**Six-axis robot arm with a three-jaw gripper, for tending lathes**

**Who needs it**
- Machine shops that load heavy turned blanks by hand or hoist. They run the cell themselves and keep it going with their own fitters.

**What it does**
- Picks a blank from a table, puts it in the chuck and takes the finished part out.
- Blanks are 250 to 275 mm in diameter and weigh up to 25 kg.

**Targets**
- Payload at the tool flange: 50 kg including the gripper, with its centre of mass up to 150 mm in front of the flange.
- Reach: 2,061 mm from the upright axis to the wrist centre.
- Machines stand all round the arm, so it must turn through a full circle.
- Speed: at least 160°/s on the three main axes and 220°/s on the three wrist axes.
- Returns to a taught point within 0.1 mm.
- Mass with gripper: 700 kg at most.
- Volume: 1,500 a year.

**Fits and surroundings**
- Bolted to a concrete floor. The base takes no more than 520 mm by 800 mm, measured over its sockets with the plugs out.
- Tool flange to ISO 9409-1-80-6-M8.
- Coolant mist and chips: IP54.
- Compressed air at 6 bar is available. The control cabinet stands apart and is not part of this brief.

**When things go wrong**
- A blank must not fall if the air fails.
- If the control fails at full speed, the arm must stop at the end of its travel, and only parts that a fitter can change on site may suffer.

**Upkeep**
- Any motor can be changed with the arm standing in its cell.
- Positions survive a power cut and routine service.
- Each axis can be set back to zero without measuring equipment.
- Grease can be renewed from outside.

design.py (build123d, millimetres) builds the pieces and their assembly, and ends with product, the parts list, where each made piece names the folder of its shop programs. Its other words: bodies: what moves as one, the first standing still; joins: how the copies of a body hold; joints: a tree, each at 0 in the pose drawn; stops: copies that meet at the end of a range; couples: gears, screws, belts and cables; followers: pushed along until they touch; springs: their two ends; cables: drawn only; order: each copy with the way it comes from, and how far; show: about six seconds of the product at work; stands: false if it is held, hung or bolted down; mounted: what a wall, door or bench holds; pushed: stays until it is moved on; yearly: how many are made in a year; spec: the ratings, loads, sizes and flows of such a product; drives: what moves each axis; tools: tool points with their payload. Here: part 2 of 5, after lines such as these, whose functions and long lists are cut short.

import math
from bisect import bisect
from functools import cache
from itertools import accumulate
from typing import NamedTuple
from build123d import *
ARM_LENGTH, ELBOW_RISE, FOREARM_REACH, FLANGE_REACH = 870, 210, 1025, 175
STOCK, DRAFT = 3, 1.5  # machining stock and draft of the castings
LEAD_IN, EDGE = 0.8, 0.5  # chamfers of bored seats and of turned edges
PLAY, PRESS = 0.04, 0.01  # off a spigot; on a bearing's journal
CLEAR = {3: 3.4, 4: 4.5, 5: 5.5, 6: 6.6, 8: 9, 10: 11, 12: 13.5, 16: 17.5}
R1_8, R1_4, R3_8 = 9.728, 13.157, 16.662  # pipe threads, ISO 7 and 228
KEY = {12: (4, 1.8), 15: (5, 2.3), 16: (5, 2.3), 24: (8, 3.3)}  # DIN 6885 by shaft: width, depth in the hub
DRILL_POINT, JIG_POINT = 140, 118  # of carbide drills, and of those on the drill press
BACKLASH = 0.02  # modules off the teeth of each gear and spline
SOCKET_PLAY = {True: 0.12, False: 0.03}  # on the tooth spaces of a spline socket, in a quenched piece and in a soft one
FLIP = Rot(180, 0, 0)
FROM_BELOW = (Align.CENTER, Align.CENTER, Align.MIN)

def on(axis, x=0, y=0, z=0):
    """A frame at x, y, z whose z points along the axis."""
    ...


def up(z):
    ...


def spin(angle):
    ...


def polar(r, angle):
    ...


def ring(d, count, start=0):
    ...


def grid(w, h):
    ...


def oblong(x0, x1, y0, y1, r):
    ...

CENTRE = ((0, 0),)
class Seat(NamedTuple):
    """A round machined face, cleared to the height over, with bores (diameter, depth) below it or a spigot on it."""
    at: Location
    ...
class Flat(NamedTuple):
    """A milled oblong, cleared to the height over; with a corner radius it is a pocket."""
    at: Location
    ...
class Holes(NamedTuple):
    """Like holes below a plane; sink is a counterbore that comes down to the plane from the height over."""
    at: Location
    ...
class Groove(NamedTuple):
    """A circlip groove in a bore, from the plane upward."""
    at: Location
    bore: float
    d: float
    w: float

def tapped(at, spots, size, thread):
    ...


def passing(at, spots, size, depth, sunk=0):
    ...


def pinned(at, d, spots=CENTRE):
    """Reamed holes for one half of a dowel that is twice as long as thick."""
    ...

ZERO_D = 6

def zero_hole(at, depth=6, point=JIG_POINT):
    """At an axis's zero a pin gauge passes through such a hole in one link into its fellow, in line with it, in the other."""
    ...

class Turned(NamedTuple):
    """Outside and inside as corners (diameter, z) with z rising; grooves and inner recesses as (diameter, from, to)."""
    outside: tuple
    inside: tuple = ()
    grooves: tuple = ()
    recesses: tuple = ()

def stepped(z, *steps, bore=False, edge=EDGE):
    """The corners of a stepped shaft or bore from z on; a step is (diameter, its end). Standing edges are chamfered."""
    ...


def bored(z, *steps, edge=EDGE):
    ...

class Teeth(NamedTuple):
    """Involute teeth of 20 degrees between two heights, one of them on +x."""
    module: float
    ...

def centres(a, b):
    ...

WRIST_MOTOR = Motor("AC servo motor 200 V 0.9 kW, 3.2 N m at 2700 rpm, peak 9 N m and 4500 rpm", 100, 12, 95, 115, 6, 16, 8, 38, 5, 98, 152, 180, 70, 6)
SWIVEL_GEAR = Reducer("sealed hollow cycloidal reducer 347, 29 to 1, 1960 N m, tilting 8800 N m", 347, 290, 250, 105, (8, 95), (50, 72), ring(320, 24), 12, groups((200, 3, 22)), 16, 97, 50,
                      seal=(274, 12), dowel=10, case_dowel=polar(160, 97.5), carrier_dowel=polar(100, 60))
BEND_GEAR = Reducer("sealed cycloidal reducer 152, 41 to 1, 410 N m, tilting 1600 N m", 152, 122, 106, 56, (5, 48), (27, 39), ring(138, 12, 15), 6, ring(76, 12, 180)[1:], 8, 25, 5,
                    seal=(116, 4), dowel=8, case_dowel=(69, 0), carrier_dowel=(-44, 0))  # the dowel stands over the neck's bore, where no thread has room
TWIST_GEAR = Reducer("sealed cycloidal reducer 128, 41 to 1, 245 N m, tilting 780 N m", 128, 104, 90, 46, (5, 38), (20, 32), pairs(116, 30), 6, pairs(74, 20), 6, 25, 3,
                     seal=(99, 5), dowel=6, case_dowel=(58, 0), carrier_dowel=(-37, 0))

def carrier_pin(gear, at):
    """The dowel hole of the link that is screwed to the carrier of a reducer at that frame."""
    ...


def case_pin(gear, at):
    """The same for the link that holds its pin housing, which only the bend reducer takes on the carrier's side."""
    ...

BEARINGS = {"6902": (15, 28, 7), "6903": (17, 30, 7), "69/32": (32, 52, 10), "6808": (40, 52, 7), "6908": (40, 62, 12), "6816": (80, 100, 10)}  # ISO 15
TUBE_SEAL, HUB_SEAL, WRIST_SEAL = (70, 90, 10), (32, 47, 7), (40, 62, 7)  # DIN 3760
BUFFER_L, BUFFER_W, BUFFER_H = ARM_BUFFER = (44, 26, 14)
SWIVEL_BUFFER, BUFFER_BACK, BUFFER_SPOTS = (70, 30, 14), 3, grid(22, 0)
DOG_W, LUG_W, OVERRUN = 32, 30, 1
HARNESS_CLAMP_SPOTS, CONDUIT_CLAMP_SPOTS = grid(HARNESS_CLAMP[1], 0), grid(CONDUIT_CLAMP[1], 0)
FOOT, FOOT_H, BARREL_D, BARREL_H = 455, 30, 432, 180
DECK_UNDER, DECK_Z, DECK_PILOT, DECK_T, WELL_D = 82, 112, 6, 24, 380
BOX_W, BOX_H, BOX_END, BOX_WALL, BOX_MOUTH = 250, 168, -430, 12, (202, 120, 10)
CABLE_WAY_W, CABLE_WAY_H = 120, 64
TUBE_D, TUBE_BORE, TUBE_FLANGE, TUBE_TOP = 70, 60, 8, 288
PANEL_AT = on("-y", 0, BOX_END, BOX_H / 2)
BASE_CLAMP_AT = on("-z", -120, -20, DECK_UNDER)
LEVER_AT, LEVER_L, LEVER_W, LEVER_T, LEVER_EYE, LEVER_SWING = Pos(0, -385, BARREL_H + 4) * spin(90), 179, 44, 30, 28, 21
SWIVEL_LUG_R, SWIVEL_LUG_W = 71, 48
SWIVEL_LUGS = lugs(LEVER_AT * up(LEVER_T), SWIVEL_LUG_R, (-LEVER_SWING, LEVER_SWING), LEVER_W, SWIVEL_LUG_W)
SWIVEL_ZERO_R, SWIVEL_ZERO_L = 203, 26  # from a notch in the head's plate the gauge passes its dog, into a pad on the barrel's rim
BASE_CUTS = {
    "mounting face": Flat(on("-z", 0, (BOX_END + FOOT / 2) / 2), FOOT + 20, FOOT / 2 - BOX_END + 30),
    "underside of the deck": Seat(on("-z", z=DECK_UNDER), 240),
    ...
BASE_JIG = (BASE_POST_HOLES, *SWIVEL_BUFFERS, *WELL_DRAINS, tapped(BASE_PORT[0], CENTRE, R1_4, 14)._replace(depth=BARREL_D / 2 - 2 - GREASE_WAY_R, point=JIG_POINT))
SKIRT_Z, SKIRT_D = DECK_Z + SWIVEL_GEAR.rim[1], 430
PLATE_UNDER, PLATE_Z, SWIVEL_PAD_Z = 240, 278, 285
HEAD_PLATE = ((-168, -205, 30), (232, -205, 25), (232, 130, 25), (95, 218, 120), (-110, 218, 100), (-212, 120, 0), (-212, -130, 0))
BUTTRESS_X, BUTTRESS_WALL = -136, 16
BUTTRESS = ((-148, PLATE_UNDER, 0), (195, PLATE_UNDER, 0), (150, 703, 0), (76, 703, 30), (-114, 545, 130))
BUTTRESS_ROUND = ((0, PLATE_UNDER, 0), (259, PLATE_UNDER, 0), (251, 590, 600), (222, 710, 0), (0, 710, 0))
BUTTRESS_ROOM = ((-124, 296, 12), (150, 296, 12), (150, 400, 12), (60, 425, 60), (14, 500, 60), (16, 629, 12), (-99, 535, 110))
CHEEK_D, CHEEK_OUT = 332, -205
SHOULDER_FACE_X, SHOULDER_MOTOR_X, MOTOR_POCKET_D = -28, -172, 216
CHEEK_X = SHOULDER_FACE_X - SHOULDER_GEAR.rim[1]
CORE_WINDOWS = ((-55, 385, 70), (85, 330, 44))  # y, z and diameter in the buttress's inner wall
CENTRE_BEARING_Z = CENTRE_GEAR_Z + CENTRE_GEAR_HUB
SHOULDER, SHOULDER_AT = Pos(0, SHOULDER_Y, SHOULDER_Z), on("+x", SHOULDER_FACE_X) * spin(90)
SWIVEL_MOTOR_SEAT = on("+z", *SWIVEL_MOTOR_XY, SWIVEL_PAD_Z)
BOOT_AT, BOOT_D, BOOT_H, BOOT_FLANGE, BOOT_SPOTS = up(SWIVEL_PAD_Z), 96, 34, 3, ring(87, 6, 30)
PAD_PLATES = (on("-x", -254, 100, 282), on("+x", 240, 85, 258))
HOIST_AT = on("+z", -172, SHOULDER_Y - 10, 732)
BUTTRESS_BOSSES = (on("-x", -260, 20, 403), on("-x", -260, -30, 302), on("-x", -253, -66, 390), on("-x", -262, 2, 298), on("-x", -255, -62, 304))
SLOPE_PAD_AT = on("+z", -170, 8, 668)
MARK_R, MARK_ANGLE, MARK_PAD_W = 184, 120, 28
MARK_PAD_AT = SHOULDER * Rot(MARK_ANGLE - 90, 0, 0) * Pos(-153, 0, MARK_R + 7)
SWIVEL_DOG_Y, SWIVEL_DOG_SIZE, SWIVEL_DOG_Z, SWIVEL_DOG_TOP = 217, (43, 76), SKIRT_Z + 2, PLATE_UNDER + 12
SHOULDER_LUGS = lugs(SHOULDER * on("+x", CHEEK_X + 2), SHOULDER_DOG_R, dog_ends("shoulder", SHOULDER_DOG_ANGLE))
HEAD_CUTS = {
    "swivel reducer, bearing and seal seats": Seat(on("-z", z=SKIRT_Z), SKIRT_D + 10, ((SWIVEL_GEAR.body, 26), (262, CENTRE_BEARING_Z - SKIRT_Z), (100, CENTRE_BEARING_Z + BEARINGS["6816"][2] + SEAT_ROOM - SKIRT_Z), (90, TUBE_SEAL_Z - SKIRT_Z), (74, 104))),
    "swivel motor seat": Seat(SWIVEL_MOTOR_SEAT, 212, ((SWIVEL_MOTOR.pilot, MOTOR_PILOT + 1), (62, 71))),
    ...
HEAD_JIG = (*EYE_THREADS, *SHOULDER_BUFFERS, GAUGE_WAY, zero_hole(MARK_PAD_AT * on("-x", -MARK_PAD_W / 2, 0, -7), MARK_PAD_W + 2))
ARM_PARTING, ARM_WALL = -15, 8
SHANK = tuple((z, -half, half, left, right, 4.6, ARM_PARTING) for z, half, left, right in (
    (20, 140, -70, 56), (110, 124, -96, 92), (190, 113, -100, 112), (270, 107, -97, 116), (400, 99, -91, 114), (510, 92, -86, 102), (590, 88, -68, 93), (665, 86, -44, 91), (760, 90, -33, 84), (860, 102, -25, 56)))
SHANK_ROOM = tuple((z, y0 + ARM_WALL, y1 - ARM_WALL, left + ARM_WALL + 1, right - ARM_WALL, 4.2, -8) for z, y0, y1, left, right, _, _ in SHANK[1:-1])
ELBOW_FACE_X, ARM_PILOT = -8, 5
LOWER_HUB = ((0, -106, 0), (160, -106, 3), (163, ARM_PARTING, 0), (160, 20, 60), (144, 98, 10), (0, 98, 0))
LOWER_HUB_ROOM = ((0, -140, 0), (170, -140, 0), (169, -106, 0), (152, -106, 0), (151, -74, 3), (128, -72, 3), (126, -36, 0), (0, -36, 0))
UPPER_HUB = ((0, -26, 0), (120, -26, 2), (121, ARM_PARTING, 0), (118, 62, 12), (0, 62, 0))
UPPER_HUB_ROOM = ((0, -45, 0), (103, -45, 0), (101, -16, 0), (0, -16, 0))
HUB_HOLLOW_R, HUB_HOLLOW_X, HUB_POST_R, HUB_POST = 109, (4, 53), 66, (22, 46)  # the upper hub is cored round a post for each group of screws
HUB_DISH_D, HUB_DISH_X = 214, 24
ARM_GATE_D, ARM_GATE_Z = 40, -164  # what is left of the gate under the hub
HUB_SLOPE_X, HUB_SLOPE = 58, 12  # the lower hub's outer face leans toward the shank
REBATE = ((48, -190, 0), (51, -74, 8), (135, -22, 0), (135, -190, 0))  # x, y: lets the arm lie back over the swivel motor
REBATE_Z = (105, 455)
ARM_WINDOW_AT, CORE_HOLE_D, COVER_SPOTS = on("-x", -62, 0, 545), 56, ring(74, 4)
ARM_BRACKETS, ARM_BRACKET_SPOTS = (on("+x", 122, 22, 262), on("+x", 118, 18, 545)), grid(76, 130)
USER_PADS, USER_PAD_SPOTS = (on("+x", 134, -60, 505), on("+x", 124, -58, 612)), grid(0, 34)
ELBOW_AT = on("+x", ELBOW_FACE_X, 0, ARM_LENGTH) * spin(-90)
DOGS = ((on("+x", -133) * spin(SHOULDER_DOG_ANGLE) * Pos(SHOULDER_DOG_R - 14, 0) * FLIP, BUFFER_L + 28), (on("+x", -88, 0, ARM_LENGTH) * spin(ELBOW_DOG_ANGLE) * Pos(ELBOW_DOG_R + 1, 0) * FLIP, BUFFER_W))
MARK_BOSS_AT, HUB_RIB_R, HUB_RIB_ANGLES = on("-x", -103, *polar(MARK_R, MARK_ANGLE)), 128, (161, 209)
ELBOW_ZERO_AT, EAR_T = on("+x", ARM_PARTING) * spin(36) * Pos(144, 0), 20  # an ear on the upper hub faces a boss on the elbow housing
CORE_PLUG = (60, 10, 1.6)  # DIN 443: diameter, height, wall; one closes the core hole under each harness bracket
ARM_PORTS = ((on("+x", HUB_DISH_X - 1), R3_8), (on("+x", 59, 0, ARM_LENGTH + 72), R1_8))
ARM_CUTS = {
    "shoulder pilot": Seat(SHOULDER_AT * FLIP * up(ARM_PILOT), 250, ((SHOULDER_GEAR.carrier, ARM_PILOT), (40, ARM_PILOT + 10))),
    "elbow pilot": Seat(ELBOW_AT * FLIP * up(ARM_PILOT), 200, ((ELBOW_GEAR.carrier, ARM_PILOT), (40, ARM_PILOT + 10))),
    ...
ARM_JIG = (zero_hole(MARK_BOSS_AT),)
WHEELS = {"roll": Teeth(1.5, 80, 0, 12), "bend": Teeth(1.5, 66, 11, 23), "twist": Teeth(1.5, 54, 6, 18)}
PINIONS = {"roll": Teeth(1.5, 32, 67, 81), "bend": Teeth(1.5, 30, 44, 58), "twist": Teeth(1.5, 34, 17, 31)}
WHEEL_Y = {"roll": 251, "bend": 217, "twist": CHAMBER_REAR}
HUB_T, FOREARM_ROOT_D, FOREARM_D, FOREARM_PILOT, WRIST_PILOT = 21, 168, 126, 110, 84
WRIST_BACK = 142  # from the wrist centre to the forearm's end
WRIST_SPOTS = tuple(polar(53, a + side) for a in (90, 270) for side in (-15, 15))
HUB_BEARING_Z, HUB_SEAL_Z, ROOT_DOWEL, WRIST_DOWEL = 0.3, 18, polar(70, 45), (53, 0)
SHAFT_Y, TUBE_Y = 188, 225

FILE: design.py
# Both shafts end short of the wrist's gears, and a spring keeps them seated toward the elbow; a bush centres one in the other
END_ROOM, SHAFT_SPRING, SHAFT_BUSH = 3, (24, 3, 3, 16), (20, 24, 16)  # mean diameter, wire, turns, fitted length; bore, outside, length to ISO 2795
BUSH_JOURNAL, BUSH_JOURNAL_L = SHAFT_BUSH[0] - PLAY, 33  # the twist shaft's end is ground where the bush runs
BEND_TUBE_D, TUBE_PILOT, TUBE_JOURNAL, TUBE_SHOULDER, TUBE_JOURNAL_END = 35, 30, BEARINGS["69/32"][0] - PLAY / 2, 40, 138
TWIST_SHAFT_L, BEND_TUBE_L = FOREARM_REACH - 74 - END_ROOM - SHAFT_Y, FOREARM_REACH - 74 - SHAFT_SPRING[-1] - TUBE_Y
SHAFT_SPLINE = Teeth(1, 13, 84, 94, quenched=False)
TUBE_SPLINES = (Teeth(1, 27, 0, 12, quenched=False), Teeth(1, 31, BEND_TUBE_L - 12, BEND_TUBE_L, quenched=False))
SHAFT_KEY_Z, SHAFT_KEY_L, SHAFT_KEY_DEPTH = 18, 16, 3
# The broach of the twist shaft's socket runs out in a recess, and its chips fall into the hole beyond
SOCKET_Z, RECESS_Z, CHIP_ROOM_Z = (TWIST_SHAFT_L - depth for depth in (19, 25, 42))
TWIST_SHAFT = Turned(stepped(0, (15 + PRESS, 29), (17 + PRESS, 36), (20, TWIST_SHAFT_L - BUSH_JOURNAL_L), (BUSH_JOURNAL, TWIST_SHAFT_L), edge=0.3),
                     ((0, CHIP_ROOM_Z - 2), (11.3, CHIP_ROOM_Z), *bored(0, (11.3, TWIST_SHAFT_L), edge=2)[2:]), recesses=((SHAFT_SPLINE.tip + 0.8, RECESS_Z, SOCKET_Z),))
TWIST_SHAFT_SOCKET = SHAFT_SPLINE._replace(z0=SOCKET_Z - 3, z1=TWIST_SHAFT_L)
BEND_TUBE = Turned(stepped(0, (TUBE_SPLINES[0].tip, 26), (TUBE_PILOT - PLAY / 2, TUBE_SHOULDER), (TUBE_JOURNAL, TUBE_JOURNAL_END), (BEND_TUBE_D, BEND_TUBE_L - 24 - END_ROOM), (TUBE_SPLINES[1].tip, BEND_TUBE_L), edge=1),
                   bored(0, (22, BEND_TUBE_L - SHAFT_BUSH[2]), (SHAFT_BUSH[1] - 2 * PRESS, BEND_TUBE_L)), ((24.4, 12, 26), (28.4, BEND_TUBE_L - 24 - END_ROOM, BEND_TUBE_L - 12)))
ROLL_WHEEL_SPOTS = ring(63, 6)
ROLL_WHEEL_HOLES = passing(on("-z", z=6), ROLL_WHEEL_SPOTS, 5, 6, sunk=6)
BEND_WHEEL_L = TUBE_Y + TUBE_SHOULDER - WHEEL_Y["bend"]  # its teeth lie between its bearing and its ground seat on the bend shaft
WHEEL_BLANKS = {"roll": Turned(stepped(0, (WHEELS["roll"].tip, 12)), bored(0, (48, 12))),
                "bend": Turned(stepped(0, (44, 11), (WHEELS["bend"].tip, 23), (44, 30), (38, BEND_WHEEL_L)), bored(0, (30 - PRESS, 7), (25.3, 24), (TUBE_PILOT, BEND_WHEEL_L), edge=0.2)),
                "twist": Turned(stepped(0, (19, 1), (30, 6), (WHEELS["twist"].tip, 18), (30, 21), (21, 22)), bored(0, (15 + PLAY / 2, 22)))}
BEND_WHEEL_SOCKET = TUBE_SPLINES[0]._replace(z0=7, z1=24, quenched=True)
PINION_BLANKS = {axis: Turned(stepped(0, (28, t.z0), (t.tip, t.z1)), bored(0, (WRIST_MOTOR.shaft, t.z1))) for axis, t in PINIONS.items()}

# ---------------------------------------------------------------- wrist

MITRE_MODULE, LARGE_MITRE, SMALL_MITRE = 2.5, 22, 16
MITRE_FACE = {LARGE_MITRE: 8, SMALL_MITRE: 7}
SIDE_GEAR_TEETH, IDLER_TEETH = Teeth(1.5, 29, 4, 16), Teeth(1.5, 29, 0, 13.5)
IDLER_Y = centres(SIDE_GEAR_TEETH, IDLER_TEETH)
TWIST_MITRE_Y = 2 * IDLER_Y
JOURNALS = (25, 67)  # where the two bearings of a mitre shaft begin, from the apex
MITRE_BEARING_SEAT = BEARINGS["6902"][1] - PRESS
CARTRIDGE_D, SHIM = 66, 0.5  # each mitre gear stands on a shim ring, chosen at assembly to set its contact and backlash
CARTRIDGE_SEAT, CARTRIDGE_FLANGE, CARTRIDGE_PILOT, CARTRIDGE_SPOTS = 40, 46, 44, ring(56, 4, 45)
CHEEK_IN, CHEEK_FACE, COVER_FACE = 52, 74, 110
NOSE_R, NECK_R, WRIST_FLANGE_T = 40, 40.5, 9.5
BEND_FACE_X, TWIST_FACE_Y = 45, 162
BEND_RING_X, TWIST_RING_Y = BEND_FACE_X + BEND_GEAR.rim[0], TWIST_FACE_Y - TWIST_GEAR.rim[1]
NECK_BEARINGS, NECK_CLIP, NECK_SEAL, DRIVE_MITRE_END = (36, 48), 60, 73, 108.5
# A second shim, chosen to fill the gap between the bearings and the circlip to DIN 471, keeps the shaft spring from pushing the hollow mitre gear deeper into mesh
SHAFT_CLIP_T, SHAFT_GROOVE_W = 1.75, 1.85
SHAFT_GROOVE_END = NECK_CLIP + SHIM + SHAFT_CLIP_T
# The hollow mitre gear passes the bearings' bored shoulder, and its teeth run in a wider cored room
NECK_CORE, NECK_BORE, NECK_BORE_END, MITRE_ROOM_D, MITRE_ROOM_L = 54, 58.5, 31, 61, 32.5


def mitre_corner(count, height, toe=False):
    """Diameter and z of a point at that height, in modules, above the pitch cone at the heel or toe."""
    r, h = MITRE_MODULE * count / 2, height * MITRE_MODULE * math.sqrt(0.5)
    f = 1 - MITRE_FACE[count] / math.hypot(r, r) if toe else 1
    return 2 * f * (r + h), f * (r - h)


def mitre_blank(count, outside, inside, **more):
    """The cones of a mitre gear, its tips cut back to a land, with the steps of its hub behind them and of its bore."""
    toe, (tip, z), heel, floor = mitre_corner(count, 1, True), mitre_corner(count, 1), mitre_corner(count, -1.4), mitre_corner(count, -1.3, True)
    cones = ((toe[0] + 0.6, toe[1] + 0.3), (tip - 1.6, z - 0.7), (tip - 1.6, z + 0.8), heel)
    dish = ((toe[0] - 0.6, toe[1] + 0.3), floor)
    return Turned(cones + ((outside[0][0], heel[1]),) + stepped(heel[1], *outside)[2:], dish + (bored(floor[1], *inside) if inside else ((0, floor[1]),)), **more)


MITRE_SHAFT = mitre_blank(SMALL_MITRE, ((19, JOURNALS[0] - SHIM), (15 + PRESS, SHAFT_SPLINE.z1)), (), grooves=((10.4, CHEEK_FACE, SHAFT_SPLINE.z0),))
MITRE_SHAFT_THREAD = tapped(up(SHAFT_SPLINE.z1), CENTRE, 5, 11)
DRIVE_MITRE = mitre_blank(LARGE_MITRE, ((46, NECK_BEARINGS[0] - SHIM), (40 + PRESS, DRIVE_MITRE_END)), ((MITRE_BEARING_SEAT, JOURNALS[0] + 7), (24, JOURNALS[1]), (MITRE_BEARING_SEAT, 79), (29.3, DRIVE_MITRE_END)),
                          grooves=((37.5, SHAFT_GROOVE_END - SHAFT_GROOVE_W, SHAFT_GROOVE_END),), recesses=((34, 77, 83),))
DRIVE_MITRE_SOCKET = TUBE_SPLINES[1]._replace(z0=80, z1=DRIVE_MITRE_END, quenched=True)
BEND_MITRE_END, TWIST_MITRE_END, MITRE_BORE = 42, 27, 12
BEND_MITRE = mitre_blank(LARGE_MITRE, ((26, BEND_MITRE_END),), ((MITRE_BORE, BEND_MITRE_END),))
TWIST_MITRE = mitre_blank(SMALL_MITRE, ((24, TWIST_MITRE_END),), ((MITRE_BORE, TWIST_MITRE_END),))
CARTRIDGE = Turned(stepped(JOURNALS[0], (CARTRIDGE_PILOT - PLAY, CARTRIDGE_SEAT), (CARTRIDGE_D, CARTRIDGE_FLANGE), (40 - PLAY / 2, CHEEK_FACE)), bored(JOURNALS[0], (MITRE_BEARING_SEAT, JOURNALS[0] + 7), (24, JOURNALS[1]), (MITRE_BEARING_SEAT, CHEEK_FACE)))
CARTRIDGE_HOLES = passing(up(CARTRIDGE_FLANGE), CARTRIDGE_SPOTS, 5, CARTRIDGE_FLANGE - CARTRIDGE_SEAT)
# The spacer carries the end screw's pull from one inner ring to the other; its land keeps it in line until the shaft is in
SPACER_L = JOURNALS[1] - JOURNALS[0] - BEARINGS["6902"][2]
SPACER = Turned(stepped(0, (19, 3), (23.6, SPACER_L - 3), (19, SPACER_L), edge=0.3), bored(0, (15.1, SPACER_L)))
SIDE_GEAR_L = SHAFT_SPLINE.z1 + 0.5 - CHEEK_FACE
SIDE_GEAR = Turned(stepped(0, (19, SIDE_GEAR_TEETH.z0), (SIDE_GEAR_TEETH.tip, SIDE_GEAR_TEETH.z1), (24, SIDE_GEAR_L)), bored(0, (11.3, SIDE_GEAR_L)))
SIDE_GEAR_SOCKET = SHAFT_SPLINE._replace(z0=0, z1=SIDE_GEAR_L, quenched=True)
# The idler holds its bearing between a shoulder and a circlip to DIN 472
IDLER_SHOULDER, IDLER_GROOVE_D, IDLER_GROOVE_W = 3, 29.4, 1.3
IDLER_CLIP_Z = IDLER_SHOULDER + BEARINGS["6902"][2]
IDLER = Turned(stepped(0, (IDLER_TEETH.tip, IDLER_TEETH.z1)), bored(0, (24, IDLER_SHOULDER), (MITRE_BEARING_SEAT, IDLER_TEETH.z1)),
               recesses=((IDLER_GROOVE_D, IDLER_CLIP_Z, IDLER_CLIP_Z + IDLER_GROOVE_W),))
STUD_COLLAR, STUD_TOP = 8, 14.8
IDLER_STUD = Turned(stepped(-5, (10 - PLAY / 2, 0), (19, STUD_COLLAR), (15 - PLAY / 2, STUD_TOP)), bored(-5, (CLEAR[5], STUD_TOP)))
WRIST_HOLES = passing(on("+y", 0, WRIST_FLANGE_T - WRIST_BACK), WRIST_SPOTS, 10, WRIST_FLANGE_T, sunk=30)._replace(sink=20)
CLIP_AT, BEND_AT = on("-x", -80, -100) * spin(-110), on("-x", BEND_FACE_X)
BEND_ZERO_Y = -49  # the gauge passes side cover and cheek, into a boss on the neck
BEND_ZERO_AT = on("-x", 2 - CHEEK_IN, BEND_ZERO_Y)
# Each of the wrist's three grease rooms has an inlet and an outlet
NOSE_PORT_AT, TWIST_PORTS = on("+y", -4, NOSE_R - 1.5), ((on("+x", BEND_RING_X - 3, 100), 46), (on("+x", BEND_RING_X - 3, 116, -22), 38))
WRIST_BODY_CUTS = {
    "bend reducer pilot and gear chamber": Seat(on("+x", BEND_FACE_X + 3), 122, ((BEND_GEAR.carrier, 3), (60, 66))),
    "bend carrier screws": tapped(on("+x", BEND_FACE_X), BEND_GEAR.carrier_spots, 8, 19),
    "bend carrier dowel": carrier_pin(BEND_GEAR, BEND_AT),
    "cartridge seat": Seat(on("-x", -CARTRIDGE_SEAT), 84, ((CARTRIDGE_PILOT, 24),), 14),
    "zero boss": Seat(BEND_ZERO_AT, 22),
    "zero hole": zero_hole(BEND_ZERO_AT, 8, DRILL_POINT),
    "cartridge screws": tapped(on("-x", -CARTRIDGE_SEAT), CARTRIDGE_SPOTS, 5, 10),
    "conduit clip seat": Seat(CLIP_AT, 30),
    "conduit clip screw": tapped(CLIP_AT, CENTRE, 6, 12),
    "spigot end and bearing bore": Seat(on("-y", 0, -WRIST_BACK - 5), 100, ((64, WRIST_BACK + 3 - NECK_SEAL), (62, WRIST_BACK + 5 - NECK_BEARINGS[0]), (NECK_BORE, WRIST_BACK + 5 - NECK_BORE_END))),
    "forearm face": Seat(on("-y", 0, -WRIST_BACK), FOREARM_D + 10, over=5, spigot=WRIST_PILOT - PLAY),
    "circlip groove": Groove(on("-y", 0, -NECK_CLIP), 62, 65, 2.15),
    "forearm screws": WRIST_HOLES,
    "forearm dowel": pinned(on("-y", WRIST_DOWEL[0], -WRIST_BACK), 8),
    "grease port": tapped(NOSE_PORT_AT, CENTRE, R1_8, 12)._replace(sink=14, over=3),
}
WRIST_CHEEK_OUTLINE = ((-56, -54, 42), (128, -54, 14), (128, 54, 14), (-56, 54, 42))
WRIST_COVER_ROOM = oblong(-30, 116, -30, 30, 28)
CHEEK_SPOTS = ((78, -44), (78, 44), (102, -42), (102, 42))
SIDE_COVER_SPOTS = ((-32, -33), (-32, 33), (45, -46), (45, 46), (119, -45), (119, 45))
SWING_CUTS = {
    "bend reducer seat": Seat(on("+x", BEND_RING_X), 160, ((BEND_GEAR.body, 26),)),
    "bend reducer screws": tapped(on("+x", BEND_RING_X), BEND_GEAR.case_spots, 6, 19)._replace(depth=25),
    "bend reducer dowel": case_pin(BEND_GEAR, BEND_AT),
    "cheek face": Flat(on("-x", -CHEEK_IN, 88), 100, 130, 16),
    "cartridge seat": Seat(on("-x", -CHEEK_IN, TWIST_MITRE_Y), 0, ((CARTRIDGE_D + 1, CHEEK_IN - CARTRIDGE_SEAT), (CARTRIDGE_PILOT, 50))),
    "cartridge screws": tapped(on("-x", -CARTRIDGE_SEAT, TWIST_MITRE_Y), CARTRIDGE_SPOTS, 5, 10),
    "cheek screws": tapped(on("-x", -CHEEK_IN), CHEEK_SPOTS, 6, 14),
    "twist reducer seat": Seat(on("+y", 0, TWIST_RING_Y), 190, ((TWIST_GEAR.body - 8, 7), (TWIST_GEAR.carrier - 6, 16), (48, 40))),
    "twist reducer screws": tapped(on("+y", 0, TWIST_RING_Y), TWIST_GEAR.case_spots, 6, 15),
    "twist reducer dowel": case_pin(TWIST_GEAR, on("+y", y=TWIST_FACE_Y)),
    **{f"grease port {k}": tapped(at, CENTRE, R1_8, 11)._replace(depth=depth, sink=14, over=3) for k, (at, depth) in enumerate(TWIST_PORTS, 1)},
}
CHEEK_T, SIDE_COVER_H = CHEEK_FACE - CHEEK_IN, COVER_FACE - CHEEK_FACE
CHEEK_HOLES = passing(up(14), CHEEK_SPOTS, 6, 14, sunk=CHEEK_T - 14)
SUPPORT_Z = 9.5
SUPPORT_CLIP_Z = SUPPORT_Z + BEARINGS["6808"][2]
WRIST_CHEEK_CUTS = {
    "support bearing seat": Seat(up(CHEEK_T), 0, ((52 - 3 * PRESS, CHEEK_T - SUPPORT_Z), (48, CHEEK_T + 1))),
    "circlip groove": Groove(up(SUPPORT_CLIP_Z), 52, 55, 2.15),
    "cartridge pilot": Seat(Pos(TWIST_MITRE_Y, 0, CHEEK_T), 0, ((40, CHEEK_T + 1),)),
    "idler stud seat": Seat(Pos(IDLER_Y, 0, CHEEK_T), 0, ((10, 5.5),)),
    "idler screw": tapped(Pos(IDLER_Y, 0, CHEEK_T - 5.5), CENTRE, 5, 11),
    "housing screws": CHEEK_HOLES,
    "zero hole": zero_hole(Pos(BEND_ZERO_Y, 0, CHEEK_T), CHEEK_T + 1.5, DRILL_POINT),
    "cover screws": tapped(up(CHEEK_T), SIDE_COVER_SPOTS, 5, 12),
    "seal seat": Seat(on("-z"), 0, ((WRIST_SEAL[1], WRIST_SEAL[2]),)),
}
SIDE_COVER_HOLES = passing(up(15), SIDE_COVER_SPOTS, 5, 15)
SIDE_COVER_DEPTH, SIDE_COVER_ROUND = 28, 8
WRIST_CLAMP_AT, SIDE_PORT_SPOTS = up(SIDE_COVER_H) * spin(90), ((24, 0), (104, 0))
SIDE_COVER_CUTS = {
    **{f"screw scallop {k}": Flat(SIDE_COVER_HOLES.at * Pos(x + outward, y + math.copysign(8, y)), 14 + 2 * abs(outward), 30, SIDE_COVER_H - 15, 6.5)
       for k, ((x, y), outward) in enumerate(zip(SIDE_COVER_SPOTS, (-8, -8, 0, 0, 8, 8)), 1)},
    "cover screws": SIDE_COVER_HOLES,
    "gauge scallop": Flat(SIDE_COVER_HOLES.at * Pos(BEND_ZERO_Y - 8, 0), 30, 14, SIDE_COVER_H - 15, 6.5),
    "way to the zero hole": passing(SIDE_COVER_HOLES.at, ((BEND_ZERO_Y, 0),), ZERO_D, 15),
    "grease ports": tapped(up(SIDE_COVER_H), SIDE_PORT_SPOTS, R1_8, 11),
    "conduit clamp screws": tapped(WRIST_CLAMP_AT, CONDUIT_CLAMP_SPOTS, 6, 12),
}
BEND_COVER = Turned(((151, 0), (152, 0.5), (152, 15), (148, 18), (124, 20), (108, 30), (104, 31)), ((BEND_GEAR.body + 1, 0), (BEND_GEAR.body, 0.5), (BEND_GEAR.body, 10), (110, 10), (110, 19), (90, 23), (0, 23)))
BEND_COVER_H = BEND_COVER.outside[-1][1]
BEND_COVER_HOLES = passing(up(11), BEND_GEAR.case_spots, 6, 11, sunk=10)
BEND_COVER_CUTS = {"reducer screws": BEND_COVER_HOLES, "grease port": tapped(up(BEND_COVER_H), CENTRE, R1_8, 11)}
# Tool flange to ISO 9409-1-80-6-M8.
FLANGE_T, FLANGE_SPOTS, FLANGE_BORE, FLANGE_DOWEL = FLANGE_REACH - TWIST_FACE_Y, ring(80, 6, 30), 50, ((40, 0),)
# Its collar carries the twist's zero hole, in line with the open half of the reducer's dowel hole
COLLAR_Z = 2
TOOL_FLANGE = Turned(stepped(-3, (TWIST_GEAR.flange, COLLAR_Z), (100 - PLAY, FLANGE_T)), bored(-3, (TWIST_GEAR.carrier, 0), (30, FLANGE_T - 7), (FLANGE_BORE, FLANGE_T)))
FLANGE_HOLES = passing(up(6), TWIST_GEAR.carrier_spots, 6, 6, sunk=FLANGE_T - 6)
FLANGE_CUTS = {"carrier screws": FLANGE_HOLES, "tool screws": tapped(up(FLANGE_T), FLANGE_SPOTS, 8, FLANGE_T + 3), "dowel hole": Holes(up(FLANGE_T), FLANGE_DOWEL, 8, 9, reamed=True)}
FLANGE_JIG = (carrier_pin(TWIST_GEAR, Location()), zero_hole(Pos(*TWIST_GEAR.case_dowel, COLLAR_Z), 7))

# ---------------------------------------------------------------- gripper

GRIPPER_D, GRIPPER_H, ADAPTER_T, GRIPPER_SPOTS, GRIPPER_PILOT = 248, 108, 14, ring(216, 6, 30), 140
JAW_ANGLES, JAW_R, JAW_W, JAW_STROKE, JAW_PROUD = (0, 120, 240), 92, 40, 10, 3
JAW_SPOTS, FINGER_SPOTS = grid(30, 0), grid(0, 18)
GRIP_SPRING = (80, 10, 5, 74)  # mean diameter, wire, turns and fitted length of the spring that closes the jaws
BLOCK_T, FINGER_R, FINGER_W = 24, 146, 36
JAW_BLOCK_OUTLINE = oblong(-30, 76, -JAW_W / 2, JAW_W / 2, 3)
FINGER_OUTLINE = ((-14, 0, 1), (14, 0, 1), (14, 98, 2), (-14, 98, 1), (-14, 93, 0.5), (-2, 93, 7.5), (-2, 76, 7.5), (-14, 66, 3))
ADAPTER = Turned(stepped(-5, (FLANGE_BORE - PLAY, 0), (GRIPPER_D, ADAPTER_T), (GRIPPER_PILOT - PLAY, ADAPTER_T + 4)), bored(-5, (24, 9), (96, ADAPTER_T + 4)))
ADAPTER_HOLES = passing(up(9), FLANGE_SPOTS, 8, 9)
GRIPPER_HOLES = passing(up(87), GRIPPER_SPOTS, 8, 87, sunk=GRIPPER_H - 87)
ADAPTER_CUTS = {"flange screws": ADAPTER_HOLES, "gripper screws": tapped(up(ADAPTER_T), GRIPPER_SPOTS, 8, ADAPTER_T + 3), "dowel hole": Holes(on("-z"), FLANGE_DOWEL, 8, 12, reamed=True)}
BLOCK_HOLES = passing(up(13), JAW_SPOTS, 10, 13, sunk=BLOCK_T - 13)
FINGER_HOLES = passing(on("-z", FINGER_R - JAW_R, 0, 9), FINGER_SPOTS, 8, BLOCK_T - 9, sunk=9)
# Two dowels in each joint keep the three fingers on one circle
JAW_DOWELS, FINGER_DOWELS, FINGER_FOOT = pinned(Location(), 5, grid(0, 26)), grid(17, 0), on("-y", 0, 0, FINGER_W / 2)
FINGER_SLOT = Flat(on("+x", 12, 28, FINGER_W / 2), 50, 16, 2, 5.5)
BLOCK_CUTS = {"jaw screws": BLOCK_HOLES, "finger screws": FINGER_HOLES, "jaw dowels": JAW_DOWELS._replace(at=FLIP), "finger dowels": pinned(Pos(FINGER_R - JAW_R, 0, BLOCK_T), 5, FINGER_DOWELS)}
FINGER_CUTS = {"block screws": tapped(FINGER_FOOT, FINGER_SPOTS, 8, 18), "dowels": pinned(FINGER_FOOT, 5, FINGER_DOWELS),
               "slot": FINGER_SLOT, "slot threads": tapped(FINGER_SLOT.at, ((-4, 0), (7, 0), (18, 0)), 6, 10)}


# ================================================================ sketches and features


def rounded_corners(corners):
    """For each corner (x, y, radius) of an outline, the start, middle and end of its arc; a sharp corner is one point."""
    out = []
    for k, (x, y, r) in enumerate(corners):
        p = Vector(x, y)
        a, b = ((Vector(*corners[i % len(corners)][:2]) - p).normalized() for i in (k - 1, k + 1))
        half = math.radians(a.get_angle(b)) / 2
        out.append((p + a * (r / math.tan(half)), p + (a + b).normalized() * (r / math.sin(half) - r), p + b * (r / math.tan(half))) if r else (p,))
    return out


def outline(corners):
    """The face within corners (x, y, radius), looking along +z."""
    if sum(a[0] * b[1] - b[0] * a[1] for a, b in zip(corners, (*corners[1:], corners[0]))) < 0:
        corners = corners[::-1]
    arcs, edges = rounded_corners(corners), []
    for arc, following in zip(arcs, arcs[1:] + arcs[:1]):
        if len(arc) == 3:
            edges.append(Edge.make_three_point_arc(*arc))
        if (following[0] - arc[-1]).length > 1e-6:
            edges.append(Edge.make_line(arc[-1], following[0]))
    return Face(Wire(edges))


def disc(d, x=0, y=0):
    return Pos(x, y) * Face(Wire.make_circle(d / 2))


def prism(corners, z0, z1, at=Location(), mode=Mode.ADD):
    extrude(at * up(z0) * outline(corners), z1 - z0, mode=mode)


def rod(d, z0, z1, at=Location(), spots=CENTRE, mode=Mode.ADD):
    with Locations(*[at * Pos(x, y, min(z0, z1)) for x, y in spots]):
        Cylinder(d / 2, abs(z1 - z0), align=FROM_BELOW, mode=mode)


def revolved(corners, at=Location()):
    """The solid that corners (radius, z, rounding) sweep about the frame's z."""
    return at * Solid.revolve(Plane.XZ * outline(corners), 360, Axis.Z)


def ridged(corners, at=Location()):
    """A cast round that lies in the parting: its end faces have draft to both sides of a ridge along the frame's x."""
    r, low, high = max(c[0] for c in corners) + 1, min(c[1] for c in corners), max(c[1] for c in corners)
    return at * (revolved(corners) & gable(r, low + 0.1, high - 0.1))

def gable(r, low, high):
    lean = r * math.tan(math.radians(DRAFT))
    section = ((0, low, 0), (r, low + lean, 0), (r, high - lean, 0), (0, high, 0), (-r, high - lean, 0), (-r, low + lean, 0))
    return on("+x", -r) * Solid.extrude(outline(section), (0, 0, 2 * r))


def boss(at, d, height, r=3):
    """A drafted round boss whose top, d across, lies on the frame."""
    return revolved(((0, -height, 0), (d / 2 + height * math.tan(math.radians(2 * DRAFT)), -height, 0), (d / 2, 0, r), (0, 0, 0)), at)


def pad(at, w, h, height, r=5, draft=2 * DRAFT):
    """A drafted oblong pad whose top, w by h, lies on the frame."""
    g = height * math.tan(math.radians(draft))
    foot, top = outline(oblong(-w / 2 - g, w / 2 + g, -h / 2 - g, h / 2 + g, r + g)), outline(oblong(-w / 2, w / 2, -h / 2, h / 2, r))
    return at * Solid.make_loft([(up(-height) * foot).outer_wire(), top.outer_wire()], True)


def mound(at, foot, crown, height):
    """A cast form that rises with draft from the outline foot and rolls over into the flat outline crown."""
    wires = []
    for rise, inward in ((0, 0), (0.76, 0.33), (0.88, 0.46), (0.96, 0.68), (1, 1)):
        corners = tuple(tuple(u + (v - u) * inward for u, v in zip(a, b)) for a, b in zip(foot, crown))
        wires.append((up(height * rise) * outline(corners)).outer_wire())
    return at * Solid.make_loft(wires[:2], True).fuse(Solid.make_loft(wires[1:]))


def cross_section(x, y0, y1, z0, z1, above, below, mid):
    """The outline across X at x: y0 to y1 wide at height mid, z0 to z1 high. above, below: 2 an ellipse, 6 nearly square. Both halves have draft."""
    y, half, edges = (y0 + y1) / 2, (y1 - y0) / 2, []
    for high, power in ((z1 - mid, above), (z0 - mid, below)):
        lean = math.tan(math.radians(DRAFT + 0.5)) * abs(high)
        turns = [k * math.pi / 400 for k in range(401)]
        rise = [abs(math.sin(t)) ** (2 / power) if 0 < k < 400 else 0 for k, t in enumerate(turns)]
        fine = [Vector(x, y + (half - lean * r) * math.copysign(abs(math.cos(t)) ** (2 / power), math.cos(t)), mid + high * r) for t, r in zip(turns, rise)]
        run = [0, *accumulate((b - a).length for a, b in zip(fine, fine[1:]))]
        spots = [(bisect(run, s := run[-1] * k / 12) - 1, s) for k in range(1, 12)]
        points = [fine[0], *(fine[i] + (fine[i + 1] - fine[i]) * ((s - run[i]) / (run[i + 1] - run[i])) for i, s in spots), fine[-1]]
        ways = [Vector(0, -lean, way * high).normalized() * (run[-1] / 12) for way in (1, -1)]
        edges.append(Edge.make_spline(points, ways, parameters=list(range(13)), scale=False))
    return Wire(edges)


def flowing(rows, at, count=16):
    """A smooth solid along X through rows (x, y0, y1, z0, z1, fullness, mid), lofted at even steps on curves that never overshoot them."""
    flat = [(*r[:5], *(r[5] if isinstance(r[5], tuple) else (r[5], r[5])), r[6]) for r in rows]
    steps = [math.hypot(b[0] - a[0], max(abs(v - u) for u, v in zip(a[1:5], b[1:5]))) for a, b in zip(flat, flat[1:])]
    rates = [[(v - u) / h for u, v in zip(a, b)] for a, b, h in zip(flat, flat[1:], steps)]
    slopes = [rates[0], *([2 * p * q / (p + q) if p * q > 0 else 0 for p, q in zip(a, b)] for a, b in zip(rates, rates[1:])), rates[-1]]
    wires = []
    for i in range(count):
        s, k = i * sum(steps) / (count - 1), 0
        while k < len(steps) - 1 and s > steps[k]:
            s, k = s - steps[k], k + 1
        t, h = s / steps[k], steps[k]
        row = [(1 + 2 * t) * (1 - t) ** 2 * a + t * (1 - t) ** 2 * h * p + t * t * (3 - 2 * t) * b + t * t * (t - 1) * h * q for a, b, p, q in zip(flat[k], flat[k + 1], slopes[k], slopes[k + 1])]
        wires.append(at * cross_section(*row))
    return Solid.make_loft(wires)


def drill_tip(d, point=DRILL_POINT):
    return d / 2 / math.tan(math.radians(point / 2))


def cutters(cut):
    """The solids that a machined feature takes away."""
    if isinstance(cut, Flat):
        return [cut.at * Solid.extrude(outline(oblong(-cut.w / 2, cut.w / 2, -cut.h / 2, cut.h / 2, cut.r)), (0, 0, cut.over))]
    if isinstance(cut, Groove):
        return [cut.at * Solid.make_cylinder(cut.d / 2, cut.w)]
    if isinstance(cut, Holes):
        corners = [(0, cut.over), (cut.sink, cut.over), (cut.sink, 0)] if cut.sink else [(0, 1)]
        top = corners[-1][1]
        corners += [(cut.size, top), (cut.size, -cut.thread), (cut.d, -cut.thread)] if cut.thread else [(cut.d, top)]
        corners += [(cut.d, -cut.depth), (0, -cut.depth - drill_tip(cut.d, cut.point))]
        hole = revolved([(d / 2, z, 0) for d, z in corners])
        return [cut.at * Pos(*spot) * hole for spot in cut.spots]
    if cut.spigot:
        corners = [(cut.spigot - 2 * LEAD_IN, cut.over), (cut.face, cut.over), (cut.face, 0), (cut.spigot, 0), (cut.spigot, cut.over - LEAD_IN)]
    else:
        corners, z = [(0, cut.over), (cut.face, cut.over), (cut.face, 0)] if cut.face else [(0, 0)], 0
        for d, depth in cut.bores:
            corners += [(d, z)] if 0 < corners[-1][0] - d < 4 else [(d + 2 * LEAD_IN, z), (d, z - LEAD_IN)]
            corners.append((d, -depth))
            z = -depth
        corners.append((0, z))
    return [revolved([(d / 2, z, 0) for d, z in corners], cut.at)]


def machine(*cuts):
    """Takes faces and seats from the piece that is being built, one by one, and then all its holes."""
    for cut in cuts:
        if not isinstance(cut, Holes):
            add(cutters(cut), mode=Mode.SUBTRACT, clean=False)
    if holes := [hole for cut in cuts if isinstance(cut, Holes) for hole in cutters(cut)]:
        add(holes, mode=Mode.SUBTRACT, clean=False)


def turn(shape):
    """Revolves a turned shape; a bore that is open at one end only begins or ends on the axis."""
    z0, z1 = shape.outside[0][1], shape.outside[-1][1]
    revolve(Plane.XZ * outline([(0, z0, 0), *[(d / 2, z, 0) for d, z in shape.outside], (0, z1, 0)]), Axis.Z)
    if shape.inside:
        corners = dict.fromkeys([(0, shape.inside[0][1]), *shape.inside, (0, shape.inside[-1][1])])
        revolve(Plane.XZ * outline([(d / 2, z, 0) for d, z in corners]), Axis.Z, mode=Mode.SUBTRACT)
    for d, a, b in shape.grooves:
        revolve(Plane.XZ * outline(oblong(d / 2, d, a, b, 0)), Axis.Z, mode=Mode.SUBTRACT)
    for d, a, b in shape.recesses:
        rod(d, a, b, mode=Mode.SUBTRACT)


def half_tooth(module, count, r, thinner):
    """Half the angle that an involute tooth takes at the radius r."""
    pitch, pressure = module * count / 2, math.radians(20)
    here = math.acos(min(1, pitch * math.cos(pressure) / r))
    return math.degrees((math.pi * module / 2 - thinner) / (2 * pitch) + math.tan(pressure) - pressure - math.tan(here) + here)


def flanks(teeth, socket=False):
    """The points of each flank in turn, round the gear; a socket is the splined bore that takes it."""
    m, n = teeth.module, teeth.count
    low, high, thinner = (teeth.root / 2, teeth.tip / 2 + 0.15, -SOCKET_PLAY[teeth.quenched]) if socket else (teeth.root / 2, teeth.tip / 2 + 0.05, teeth.thinning)
    start = max(low, m * n / 2 * math.cos(math.radians(20)))
    radii = [low] * (start > low + 0.2) + [start if start > low + 0.2 else low, (start + high) / 2, high]
    return [[polar(r, 360 * k / n + side * half_tooth(m, n, r, thinner)) for r in radii[::-side]] for k in range(n) for side in (-1, 1)]


def gear_face(teeth, socket=False):
    sides, edges = flanks(teeth, socket), []
    for k, (side, following) in enumerate(zip(sides, sides[1:] + sides[:1])):
        edges.append(Edge.make_three_point_arc(*(side[:3] if k % 2 else side[-3:])))
        if len(side) == 4:
            edges.append(Edge.make_line(*(side[2:] if k % 2 else side[:2])))
        edges.append(Edge.make_line(side[-1], following[0]))
    return Face(Wire(edges))


def hob(teeth):
    gaps = Face(Wire.make_circle(teeth.tip / 2 + 0.5), [gear_face(teeth).outer_wire()])
    extrude(up(teeth.z0) * gaps, teeth.z1 - teeth.z0, dir=(0, 0, 1), clean=False, mode=Mode.SUBTRACT)


def spline_socket(teeth):
    extrude(up(teeth.z0) * gear_face(teeth, True), teeth.z1 - teeth.z0, dir=(0, 0, 1), clean=False, mode=Mode.SUBTRACT)


def keyway(shaft, z0, z1):
    w, depth = KEY[shaft]
    prism(oblong(0, shaft / 2 + depth, -w / 2, w / 2, 0), z0, z1, mode=Mode.SUBTRACT)


def keyed_end(shaft, shoulder, end, screw):
    """A bought unit's shaft end with its key and its tapped centre."""
    (w, depth), way = KEY[shaft], math.copysign(1, end - shoulder)
    rod(shaft - PLAY / 2, shoulder, end)
    prism(oblong(0, shaft / 2 + depth - 0.3, -w / 2, w / 2, 0), *sorted((shoulder + way, end - 2 * way)))
    rod(screw, end, end - way * 2.5 * screw, mode=Mode.SUBTRACT)


def mitre_gap(count, size=1):
    """Flank, top, flank and root of the gap on +x, in the plane that touches the back cone there; size scales it about the apex."""
    r, right = MITRE_MODULE * count / 2, []
    for height in (-1.03, 0, 1.15):
        d, z = mitre_corner(count, height)
        angle = 180 / count - half_tooth(MITRE_MODULE, count * math.sqrt(2), r * math.sqrt(2) + height * MITRE_MODULE, BACKLASH * MITRE_MODULE) * math.sqrt(2)
        x, y = polar(d / 2, angle)
        right.append(Vector(x, y, z) * (2 * r * size / (x + z)))
    left, (d, z) = [Vector(p.X, -p.Y, p.Z) for p in right], mitre_corner(count, -1.18)
    return [Edge.make_three_point_arc(*right), Edge.make_line(right[2], left[2]), Edge.make_three_point_arc(*left[::-1]), Edge.make_three_point_arc(left[0], Vector(d / 2, 0, z) * size, right[0])]


def mitre_teeth(count):
    with PolarLocations(0, count):
        add(Solid.make_loft([Wire(mitre_gap(count, size)) for size in (0.7, 1.03)], True), clean=False, mode=Mode.SUBTRACT)


def pierced(corners, holes, windows):
    return Face(outline(corners).outer_wire(), [disc(d, x, y).outer_wire() for x, y, d in holes] + [outline(w).outer_wire() for w in windows])


def sheet_metal(sheet):
    t, r = sheet.t, sheet.radius
    with BuildPart() as part:
        extrude(pierced(sheet.outline, sheet.holes, sheet.windows), t, dir=(0, 0, 1))
        for flap in sheet.flaps:
            a, edge = Vector(*flap.a), Vector(*flap.b) - Vector(*flap.a)
            along, rise = edge.normalized(), Vector(0, 0, flap.way)
            out = along.cross(Vector(0, 0, 1))
            hinge = a + Vector(0, 0, t / 2) + rise * (r + t / 2)
            root = Face(Wire.make_polygon([a, a + edge, a + edge + Vector(0, 0, t), a + Vector(0, 0, t)]))
            add(Solid.revolve(root, 90, Axis(hinge, along * -flap.way)))
            extrude(Plane(hinge + out * r, along, along.cross(rise)) * pierced(flap.outline, flap.holes, flap.windows), t, dir=out)
        machine(*sheet.taps)
    return part.part


# ================================================================ castings: skin, cored rooms, machined piece


@cache
def base_skin():
    with BuildPart() as skin:
        add(pad(up(FOOT_H), FOOT - 2, FOOT - 2, FOOT_H + STOCK, 30, DRAFT))
        add(revolved(((0, 0, 0), (BARREL_D / 2 + 9, 0, 0), (BARREL_D / 2 + 9, FOOT_H - 1, 0), (BARREL_D / 2, FOOT_H + 6, 12), (BARREL_D / 2 - 5, BARREL_H - 2, 4), (WELL_D / 2 + 7, BARREL_H, 0), (0, BARREL_H, 0))))  # the rim sheds outward
        add(pad(Pos(0, (BOX_END - 152) / 2, BOX_H), BOX_W - 4, -BOX_END - 148, BOX_H + STOCK, 6, 1.1))
        fillet([e for e in skin.edges(Select.NEW) if e.center().Z > 0], 5)
        add([pad(Pos(0, -317, BARREL_H - 3), BOX_W - 20, 218, 14, 12), boss(LEVER_AT * up(STOCK), 76, 14), pad(Pos(0, SWIVEL_ZERO_R, BARREL_H + 2), 20, 14, 8, 6, DRAFT)])
        add([pad(at, SWIVEL_BUFFER[0] + 6, SWIVEL_LUG_W, 48, 3, DRAFT) for at, _ in SWIVEL_LUGS])
        add(boss(on("-z", z=DECK_Z), WELL_D, 80, 8), mode=Mode.SUBTRACT)
        add(boss(up(DECK_Z + DECK_PILOT + STOCK), SWIVEL_GEAR.body - 10, 12))
    return skin.part


@cache
def base_room():
    """The hollow under the deck, the cable way and the connector box."""
    (w, h, r), half = BOX_MOUTH, BOX_W / 2 - BOX_WALL - 3
    with BuildPart() as room:
        add(revolved(((0, -30, 0), (202, -30, 0), (196, DECK_Z - DECK_T, 10), (134, DECK_Z - DECK_T, 8), (124, DECK_UNDER - STOCK, 5), (0, DECK_UNDER - STOCK, 0))))
        add(pad(BASE_CLAMP_AT * up(STOCK - 0.5), 94, 30, 12), mode=Mode.SUBTRACT)
        rod(TUBE_D - 10, 0, DECK_Z + DECK_PILOT + STOCK + 1)
        prism(oblong(-w / 2, w / 2, -h / 2, h / 2, r), -30, 40, PANEL_AT)
        prism(oblong(-half, half, BOX_WALL, (BOX_H + h) / 2, 12), BARREL_D / 2, -BOX_END - 24, on("-y"))
        prism(oblong(-CABLE_WAY_W / 2, CABLE_WAY_W / 2, BOX_WALL, BOX_WALL + CABLE_WAY_H, 14), 170, BARREL_D / 2 + 10, on("-y"))
    return room.part


def make_base():
    with BuildPart() as base:
        add(base_skin())
        add(base_room(), mode=Mode.SUBTRACT)
        machine(*BASE_CUTS.values(), *BASE_JIG)
    return base.part


def buttress(side, wall=0):
    with BuildPart() as part:
        prism(side, -300, BUTTRESS_X - wall, on("+x"))
        add(revolved([(max(r - wall, 0), z, rounding) for r, z, rounding in BUTTRESS_ROUND]), mode=Mode.INTERSECT)
        if not wall:
            fillet([e for e in part.edges() if max(v.X for v in e.vertices()) < BUTTRESS_X - 1 and e.center().Z > PLATE_UNDER + 1 and e.center().Y < 140], 14)
    return part.part


@cache
def head_plate():
    with BuildPart() as plate:
        extrude(up(PLATE_UNDER) * outline(HEAD_PLATE), PLATE_Z - PLATE_UNDER, taper=DRAFT)
        fillet(plate.edges().group_by(Axis.Z)[-1], 4)
        add(boss(on("-z", z=SKIRT_Z - STOCK), SKIRT_D - 32, PLATE_UNDER - SKIRT_Z + STOCK))
        add(pad(SWIVEL_MOTOR_SEAT * up(STOCK), 154, 154, 14, 20))
        add(boss(BOOT_AT * up(STOCK - 0.5), BOOT_D + 8, 14))
        add(pad(on("-z", 0, SWIVEL_DOG_Y, SWIVEL_DOG_Z), *SWIVEL_DOG_SIZE, PLATE_UNDER - SWIVEL_DOG_Z, 3, DRAFT))
        add(pad(Pos(0, SWIVEL_DOG_Y, SWIVEL_DOG_TOP), *SWIVEL_DOG_SIZE, SWIVEL_DOG_TOP - PLATE_UNDER, 3))
        add(pad(on("-z", 0, SWIVEL_ZERO_R + 10, SWIVEL_DOG_TOP), 20, 40, PLATE_Z - SWIVEL_DOG_TOP + 1, 9), mode=Mode.SUBTRACT)
        add(pad(PAD_PLATES[1] * up(STOCK), 64, 32, 20))
    return plate.part


@cache
def head_skin():
    axis = SHOULDER * on("+x")
    with BuildPart() as skin:
        add(head_plate())
        add(buttress(BUTTRESS))
        add([pad(SLOPE_PAD_AT, 40, 44, 44), pad(PAD_PLATES[0] * up(STOCK), 64, 38, 40)])
        fillet(skin.edges(Select.NEW), 5)
        add(revolved(((0, CHEEK_OUT, 0), (CHEEK_D / 2 - 2, CHEEK_OUT, 14), (CHEEK_D / 2, CHEEK_X + STOCK, 0), (0, CHEEK_X + STOCK, 0)), axis))
        add([pad(HOIST_AT, 44, 56, 45), pad(MARK_PAD_AT, MARK_PAD_W, 40, 31), *[boss(at, 20, 14) for at in BUTTRESS_BOSSES]])
        for at, _ in SHOULDER_LUGS:
            add(pad(at * Pos(-10, 0), BUFFER_L + 26, LUG_W, 40, 3, DRAFT))
        add(boss(axis * up(SHOULDER_MOTOR_X - STOCK), MOTOR_POCKET_D, 90, 1), mode=Mode.SUBTRACT)
    return skin.part


@cache
def head_rooms():
    """The gear chamber of the swivel, that of the shoulder, and the hollow of the buttress with its two core windows."""
    roof = CENTRE_BEARING_Z - STOCK
    swivel = revolved(((0, SKIRT_Z - 40, 0), (140, SKIRT_Z - 40, 0), (142, SKIRT_Z - STOCK, 0), (141, SKIRT_Z + 22, 3), (128, SKIRT_Z + 23, 3), (127, roof, 3), (33, roof, 0), (33, PLATE_Z + 7, 0), (31, PLATE_Z + 36, 0), (0, PLATE_Z + 36, 0)))
    shoulder = revolved(((0, SHOULDER_MOTOR_X - 10, 0), (26, SHOULDER_MOTOR_X - 10, 0), (26, CHEEK_X - 34, 0), (106, CHEEK_X - 34, 3), (118, CHEEK_X - 26, 3), (119, CHEEK_X + 10, 0), (0, CHEEK_X + 10, 0)), SHOULDER * on("+x"))
    with BuildPart() as hollow:
        add(buttress(BUTTRESS_ROOM, BUTTRESS_WALL))
        for y, z, d in CORE_WINDOWS:
            rod(d, -180, -125, on("+x", 0, y, z))
    return swivel, shoulder, hollow.part


def make_turning_head():
    with BuildPart() as head:
        add(head_skin())
        add(head_rooms(), mode=Mode.SUBTRACT)
        machine(*HEAD_CUTS.values(), *HEAD_JIG)
    return head.part


SHANK_PLANE = Plane((0, 0, 0), x_dir=(0, 0, 1), z_dir=(1, 0, 0))


def slope(wall=0):
    prism(oblong(-200, 200, -200, 340, 0), -wall, 90, on("+x", HUB_SLOPE_X) * Rot(HUB_SLOPE, 0, 0), Mode.SUBTRACT)


def rebate(wall=0):
    low, high = REBATE_Z
    ends = pad(on("-x", 30, -100, (low + high) / 2), 300, high - low + 2 * wall, 120)
    return ends & Solid.extrude(Pos(-wall, wall / 2) * outline(REBATE), (0, 0, ARM_LENGTH))


@cache
def arm_skin():
    elbow = on("+x", 0, 0, ARM_LENGTH)
    with BuildPart() as skin:
        add(flowing(SHANK, SHANK_PLANE, 20))
        add(boss(elbow * up(UPPER_HUB[0][1] + 2), 268, 30), mode=Mode.SUBTRACT)
        add(revolved(((0, 58, 0), (104, 58, 0), (150, 104, 0), (0, 104, 0)), elbow), mode=Mode.SUBTRACT)
        add(revolved(UPPER_HUB, elbow))
        add(revolved(LOWER_HUB, on("+x")))
        slope()
        add(rebate(), mode=Mode.SUBTRACT)
        fillet(skin.edges().sort_by_distance((-99, 0, 161))[0], 10)  # where the shank leaves the lower hub
        add([boss(MARK_BOSS_AT, 20, 50), *[pad(at, 34, 60, 100, 8, DRAFT) for at in USER_PADS]])
        fillet(skin.edges(Select.NEW), 5)
        for at in ARM_BRACKETS:
            for z in sorted({y for _, y in ARM_BRACKET_SPOTS}):
                add(pad(at * Pos(0, z, STOCK), 100, 26, 40))
            add(boss(at * up(STOCK), CORE_PLUG[0] + 14, 40))
        for side in (Location(), FLIP):
            add(pad(up(ARM_LENGTH) * ELBOW_ZERO_AT * side * Pos(-10, 0, EAR_T / 2), 40, 20, EAR_T / 2, 8))
        for at, length in DOGS:
            add(pad(at, length, DOG_W - 0.6, ARM_PARTING - at.position.X, 3, DRAFT))
        for angle in HUB_RIB_ANGLES:
            add(pad(elbow * spin(angle) * Pos(HUB_RIB_R - 9, 0, 52), 18, 10, 52 - ARM_PARTING, 3, DRAFT))
        add([revolved(LOWER_HUB_ROOM, on("+x")), revolved(UPPER_HUB_ROOM, elbow), boss(on("-x", HUB_DISH_X), HUB_DISH_D, 90, 4)], mode=Mode.SUBTRACT)
        add(boss(ARM_WINDOW_AT * up(STOCK) * FLIP, 100, 40, 1), mode=Mode.SUBTRACT)
        fillet(skin.edges(Select.NEW), 4)  # the rim of the cover's recess
    return skin.part


@cache
def arm_room():
    with BuildPart() as room:
        add(flowing(SHANK_ROOM, SHANK_PLANE, 12))
        add(revolved(((0, -110, 0), (162, -110, 0), (162, -62, 6), (138, -62, 6), (138, -26, 6), (120, -26, 6), (122, 110, 0), (0, 110, 0)), on("+x")), mode=Mode.SUBTRACT)
        add(revolved(((0, -60, 0), (146, -60, 0), (144, -14, 8), (114, -14, 6), (114, 54, 6), (170, 110, 0), (0, 110, 0)), on("+x", 0, 0, ARM_LENGTH)), mode=Mode.SUBTRACT)
        slope(ARM_WALL)
        add(rebate(ARM_WALL), mode=Mode.SUBTRACT)
        add(boss(ARM_WINDOW_AT * up(-15) * FLIP, 116, 50, 6), mode=Mode.SUBTRACT)
        add([hub_hollow(), *arm_prints()])
    return room.part


def hub_hollow():
    """The room within the upper hub and its throat to the shank, round the screws' posts, the grease way and the pilot's floor."""
    at, height = ELBOW_AT * up(HUB_HOLLOW_X[0] - ELBOW_FACE_X), HUB_HOLLOW_X[1] - HUB_HOLLOW_X[0]
    with BuildPart() as hollow:
        with BuildSketch(Plane(at)) as plan:
            Circle(HUB_HOLLOW_R)
            Rectangle(HUB_HOLLOW_R + 20, 140, align=(Align.MIN, Align.CENTER))
            fillet(plan.vertices().filter_by_position(Axis.X, 1, 200), 8)
            with PolarLocations(HUB_POST_R, 3):
                Ellipse(*HUB_POST, mode=Mode.SUBTRACT)
            with Locations((ARM_LENGTH - ARM_PORTS[1][0].position.Z, 0)):
                Circle(13, mode=Mode.SUBTRACT)
        extrude(amount=height)
        add(boss(at * up(6), 54, 8), mode=Mode.SUBTRACT)
    return hollow.part


def arm_prints():
    """The core holes: one under the round cover, and one under each harness bracket."""
    return [boss(ARM_WINDOW_AT * up(45), CORE_HOLE_D - 5, 75), *[boss(at * up(30), CORE_HOLE_D - 8, 75) for at in ARM_BRACKETS]]


def make_lower_arm():
    with BuildPart() as arm:
        add(arm_skin())
        add(arm_room(), mode=Mode.SUBTRACT)
        rod(ARM_GATE_D, ARM_GATE_Z, ARM_GATE_Z + 6, Pos(ARM_PARTING, 0))
        machine(*ARM_CUTS.values(), *ARM_JIG)
    return arm.part
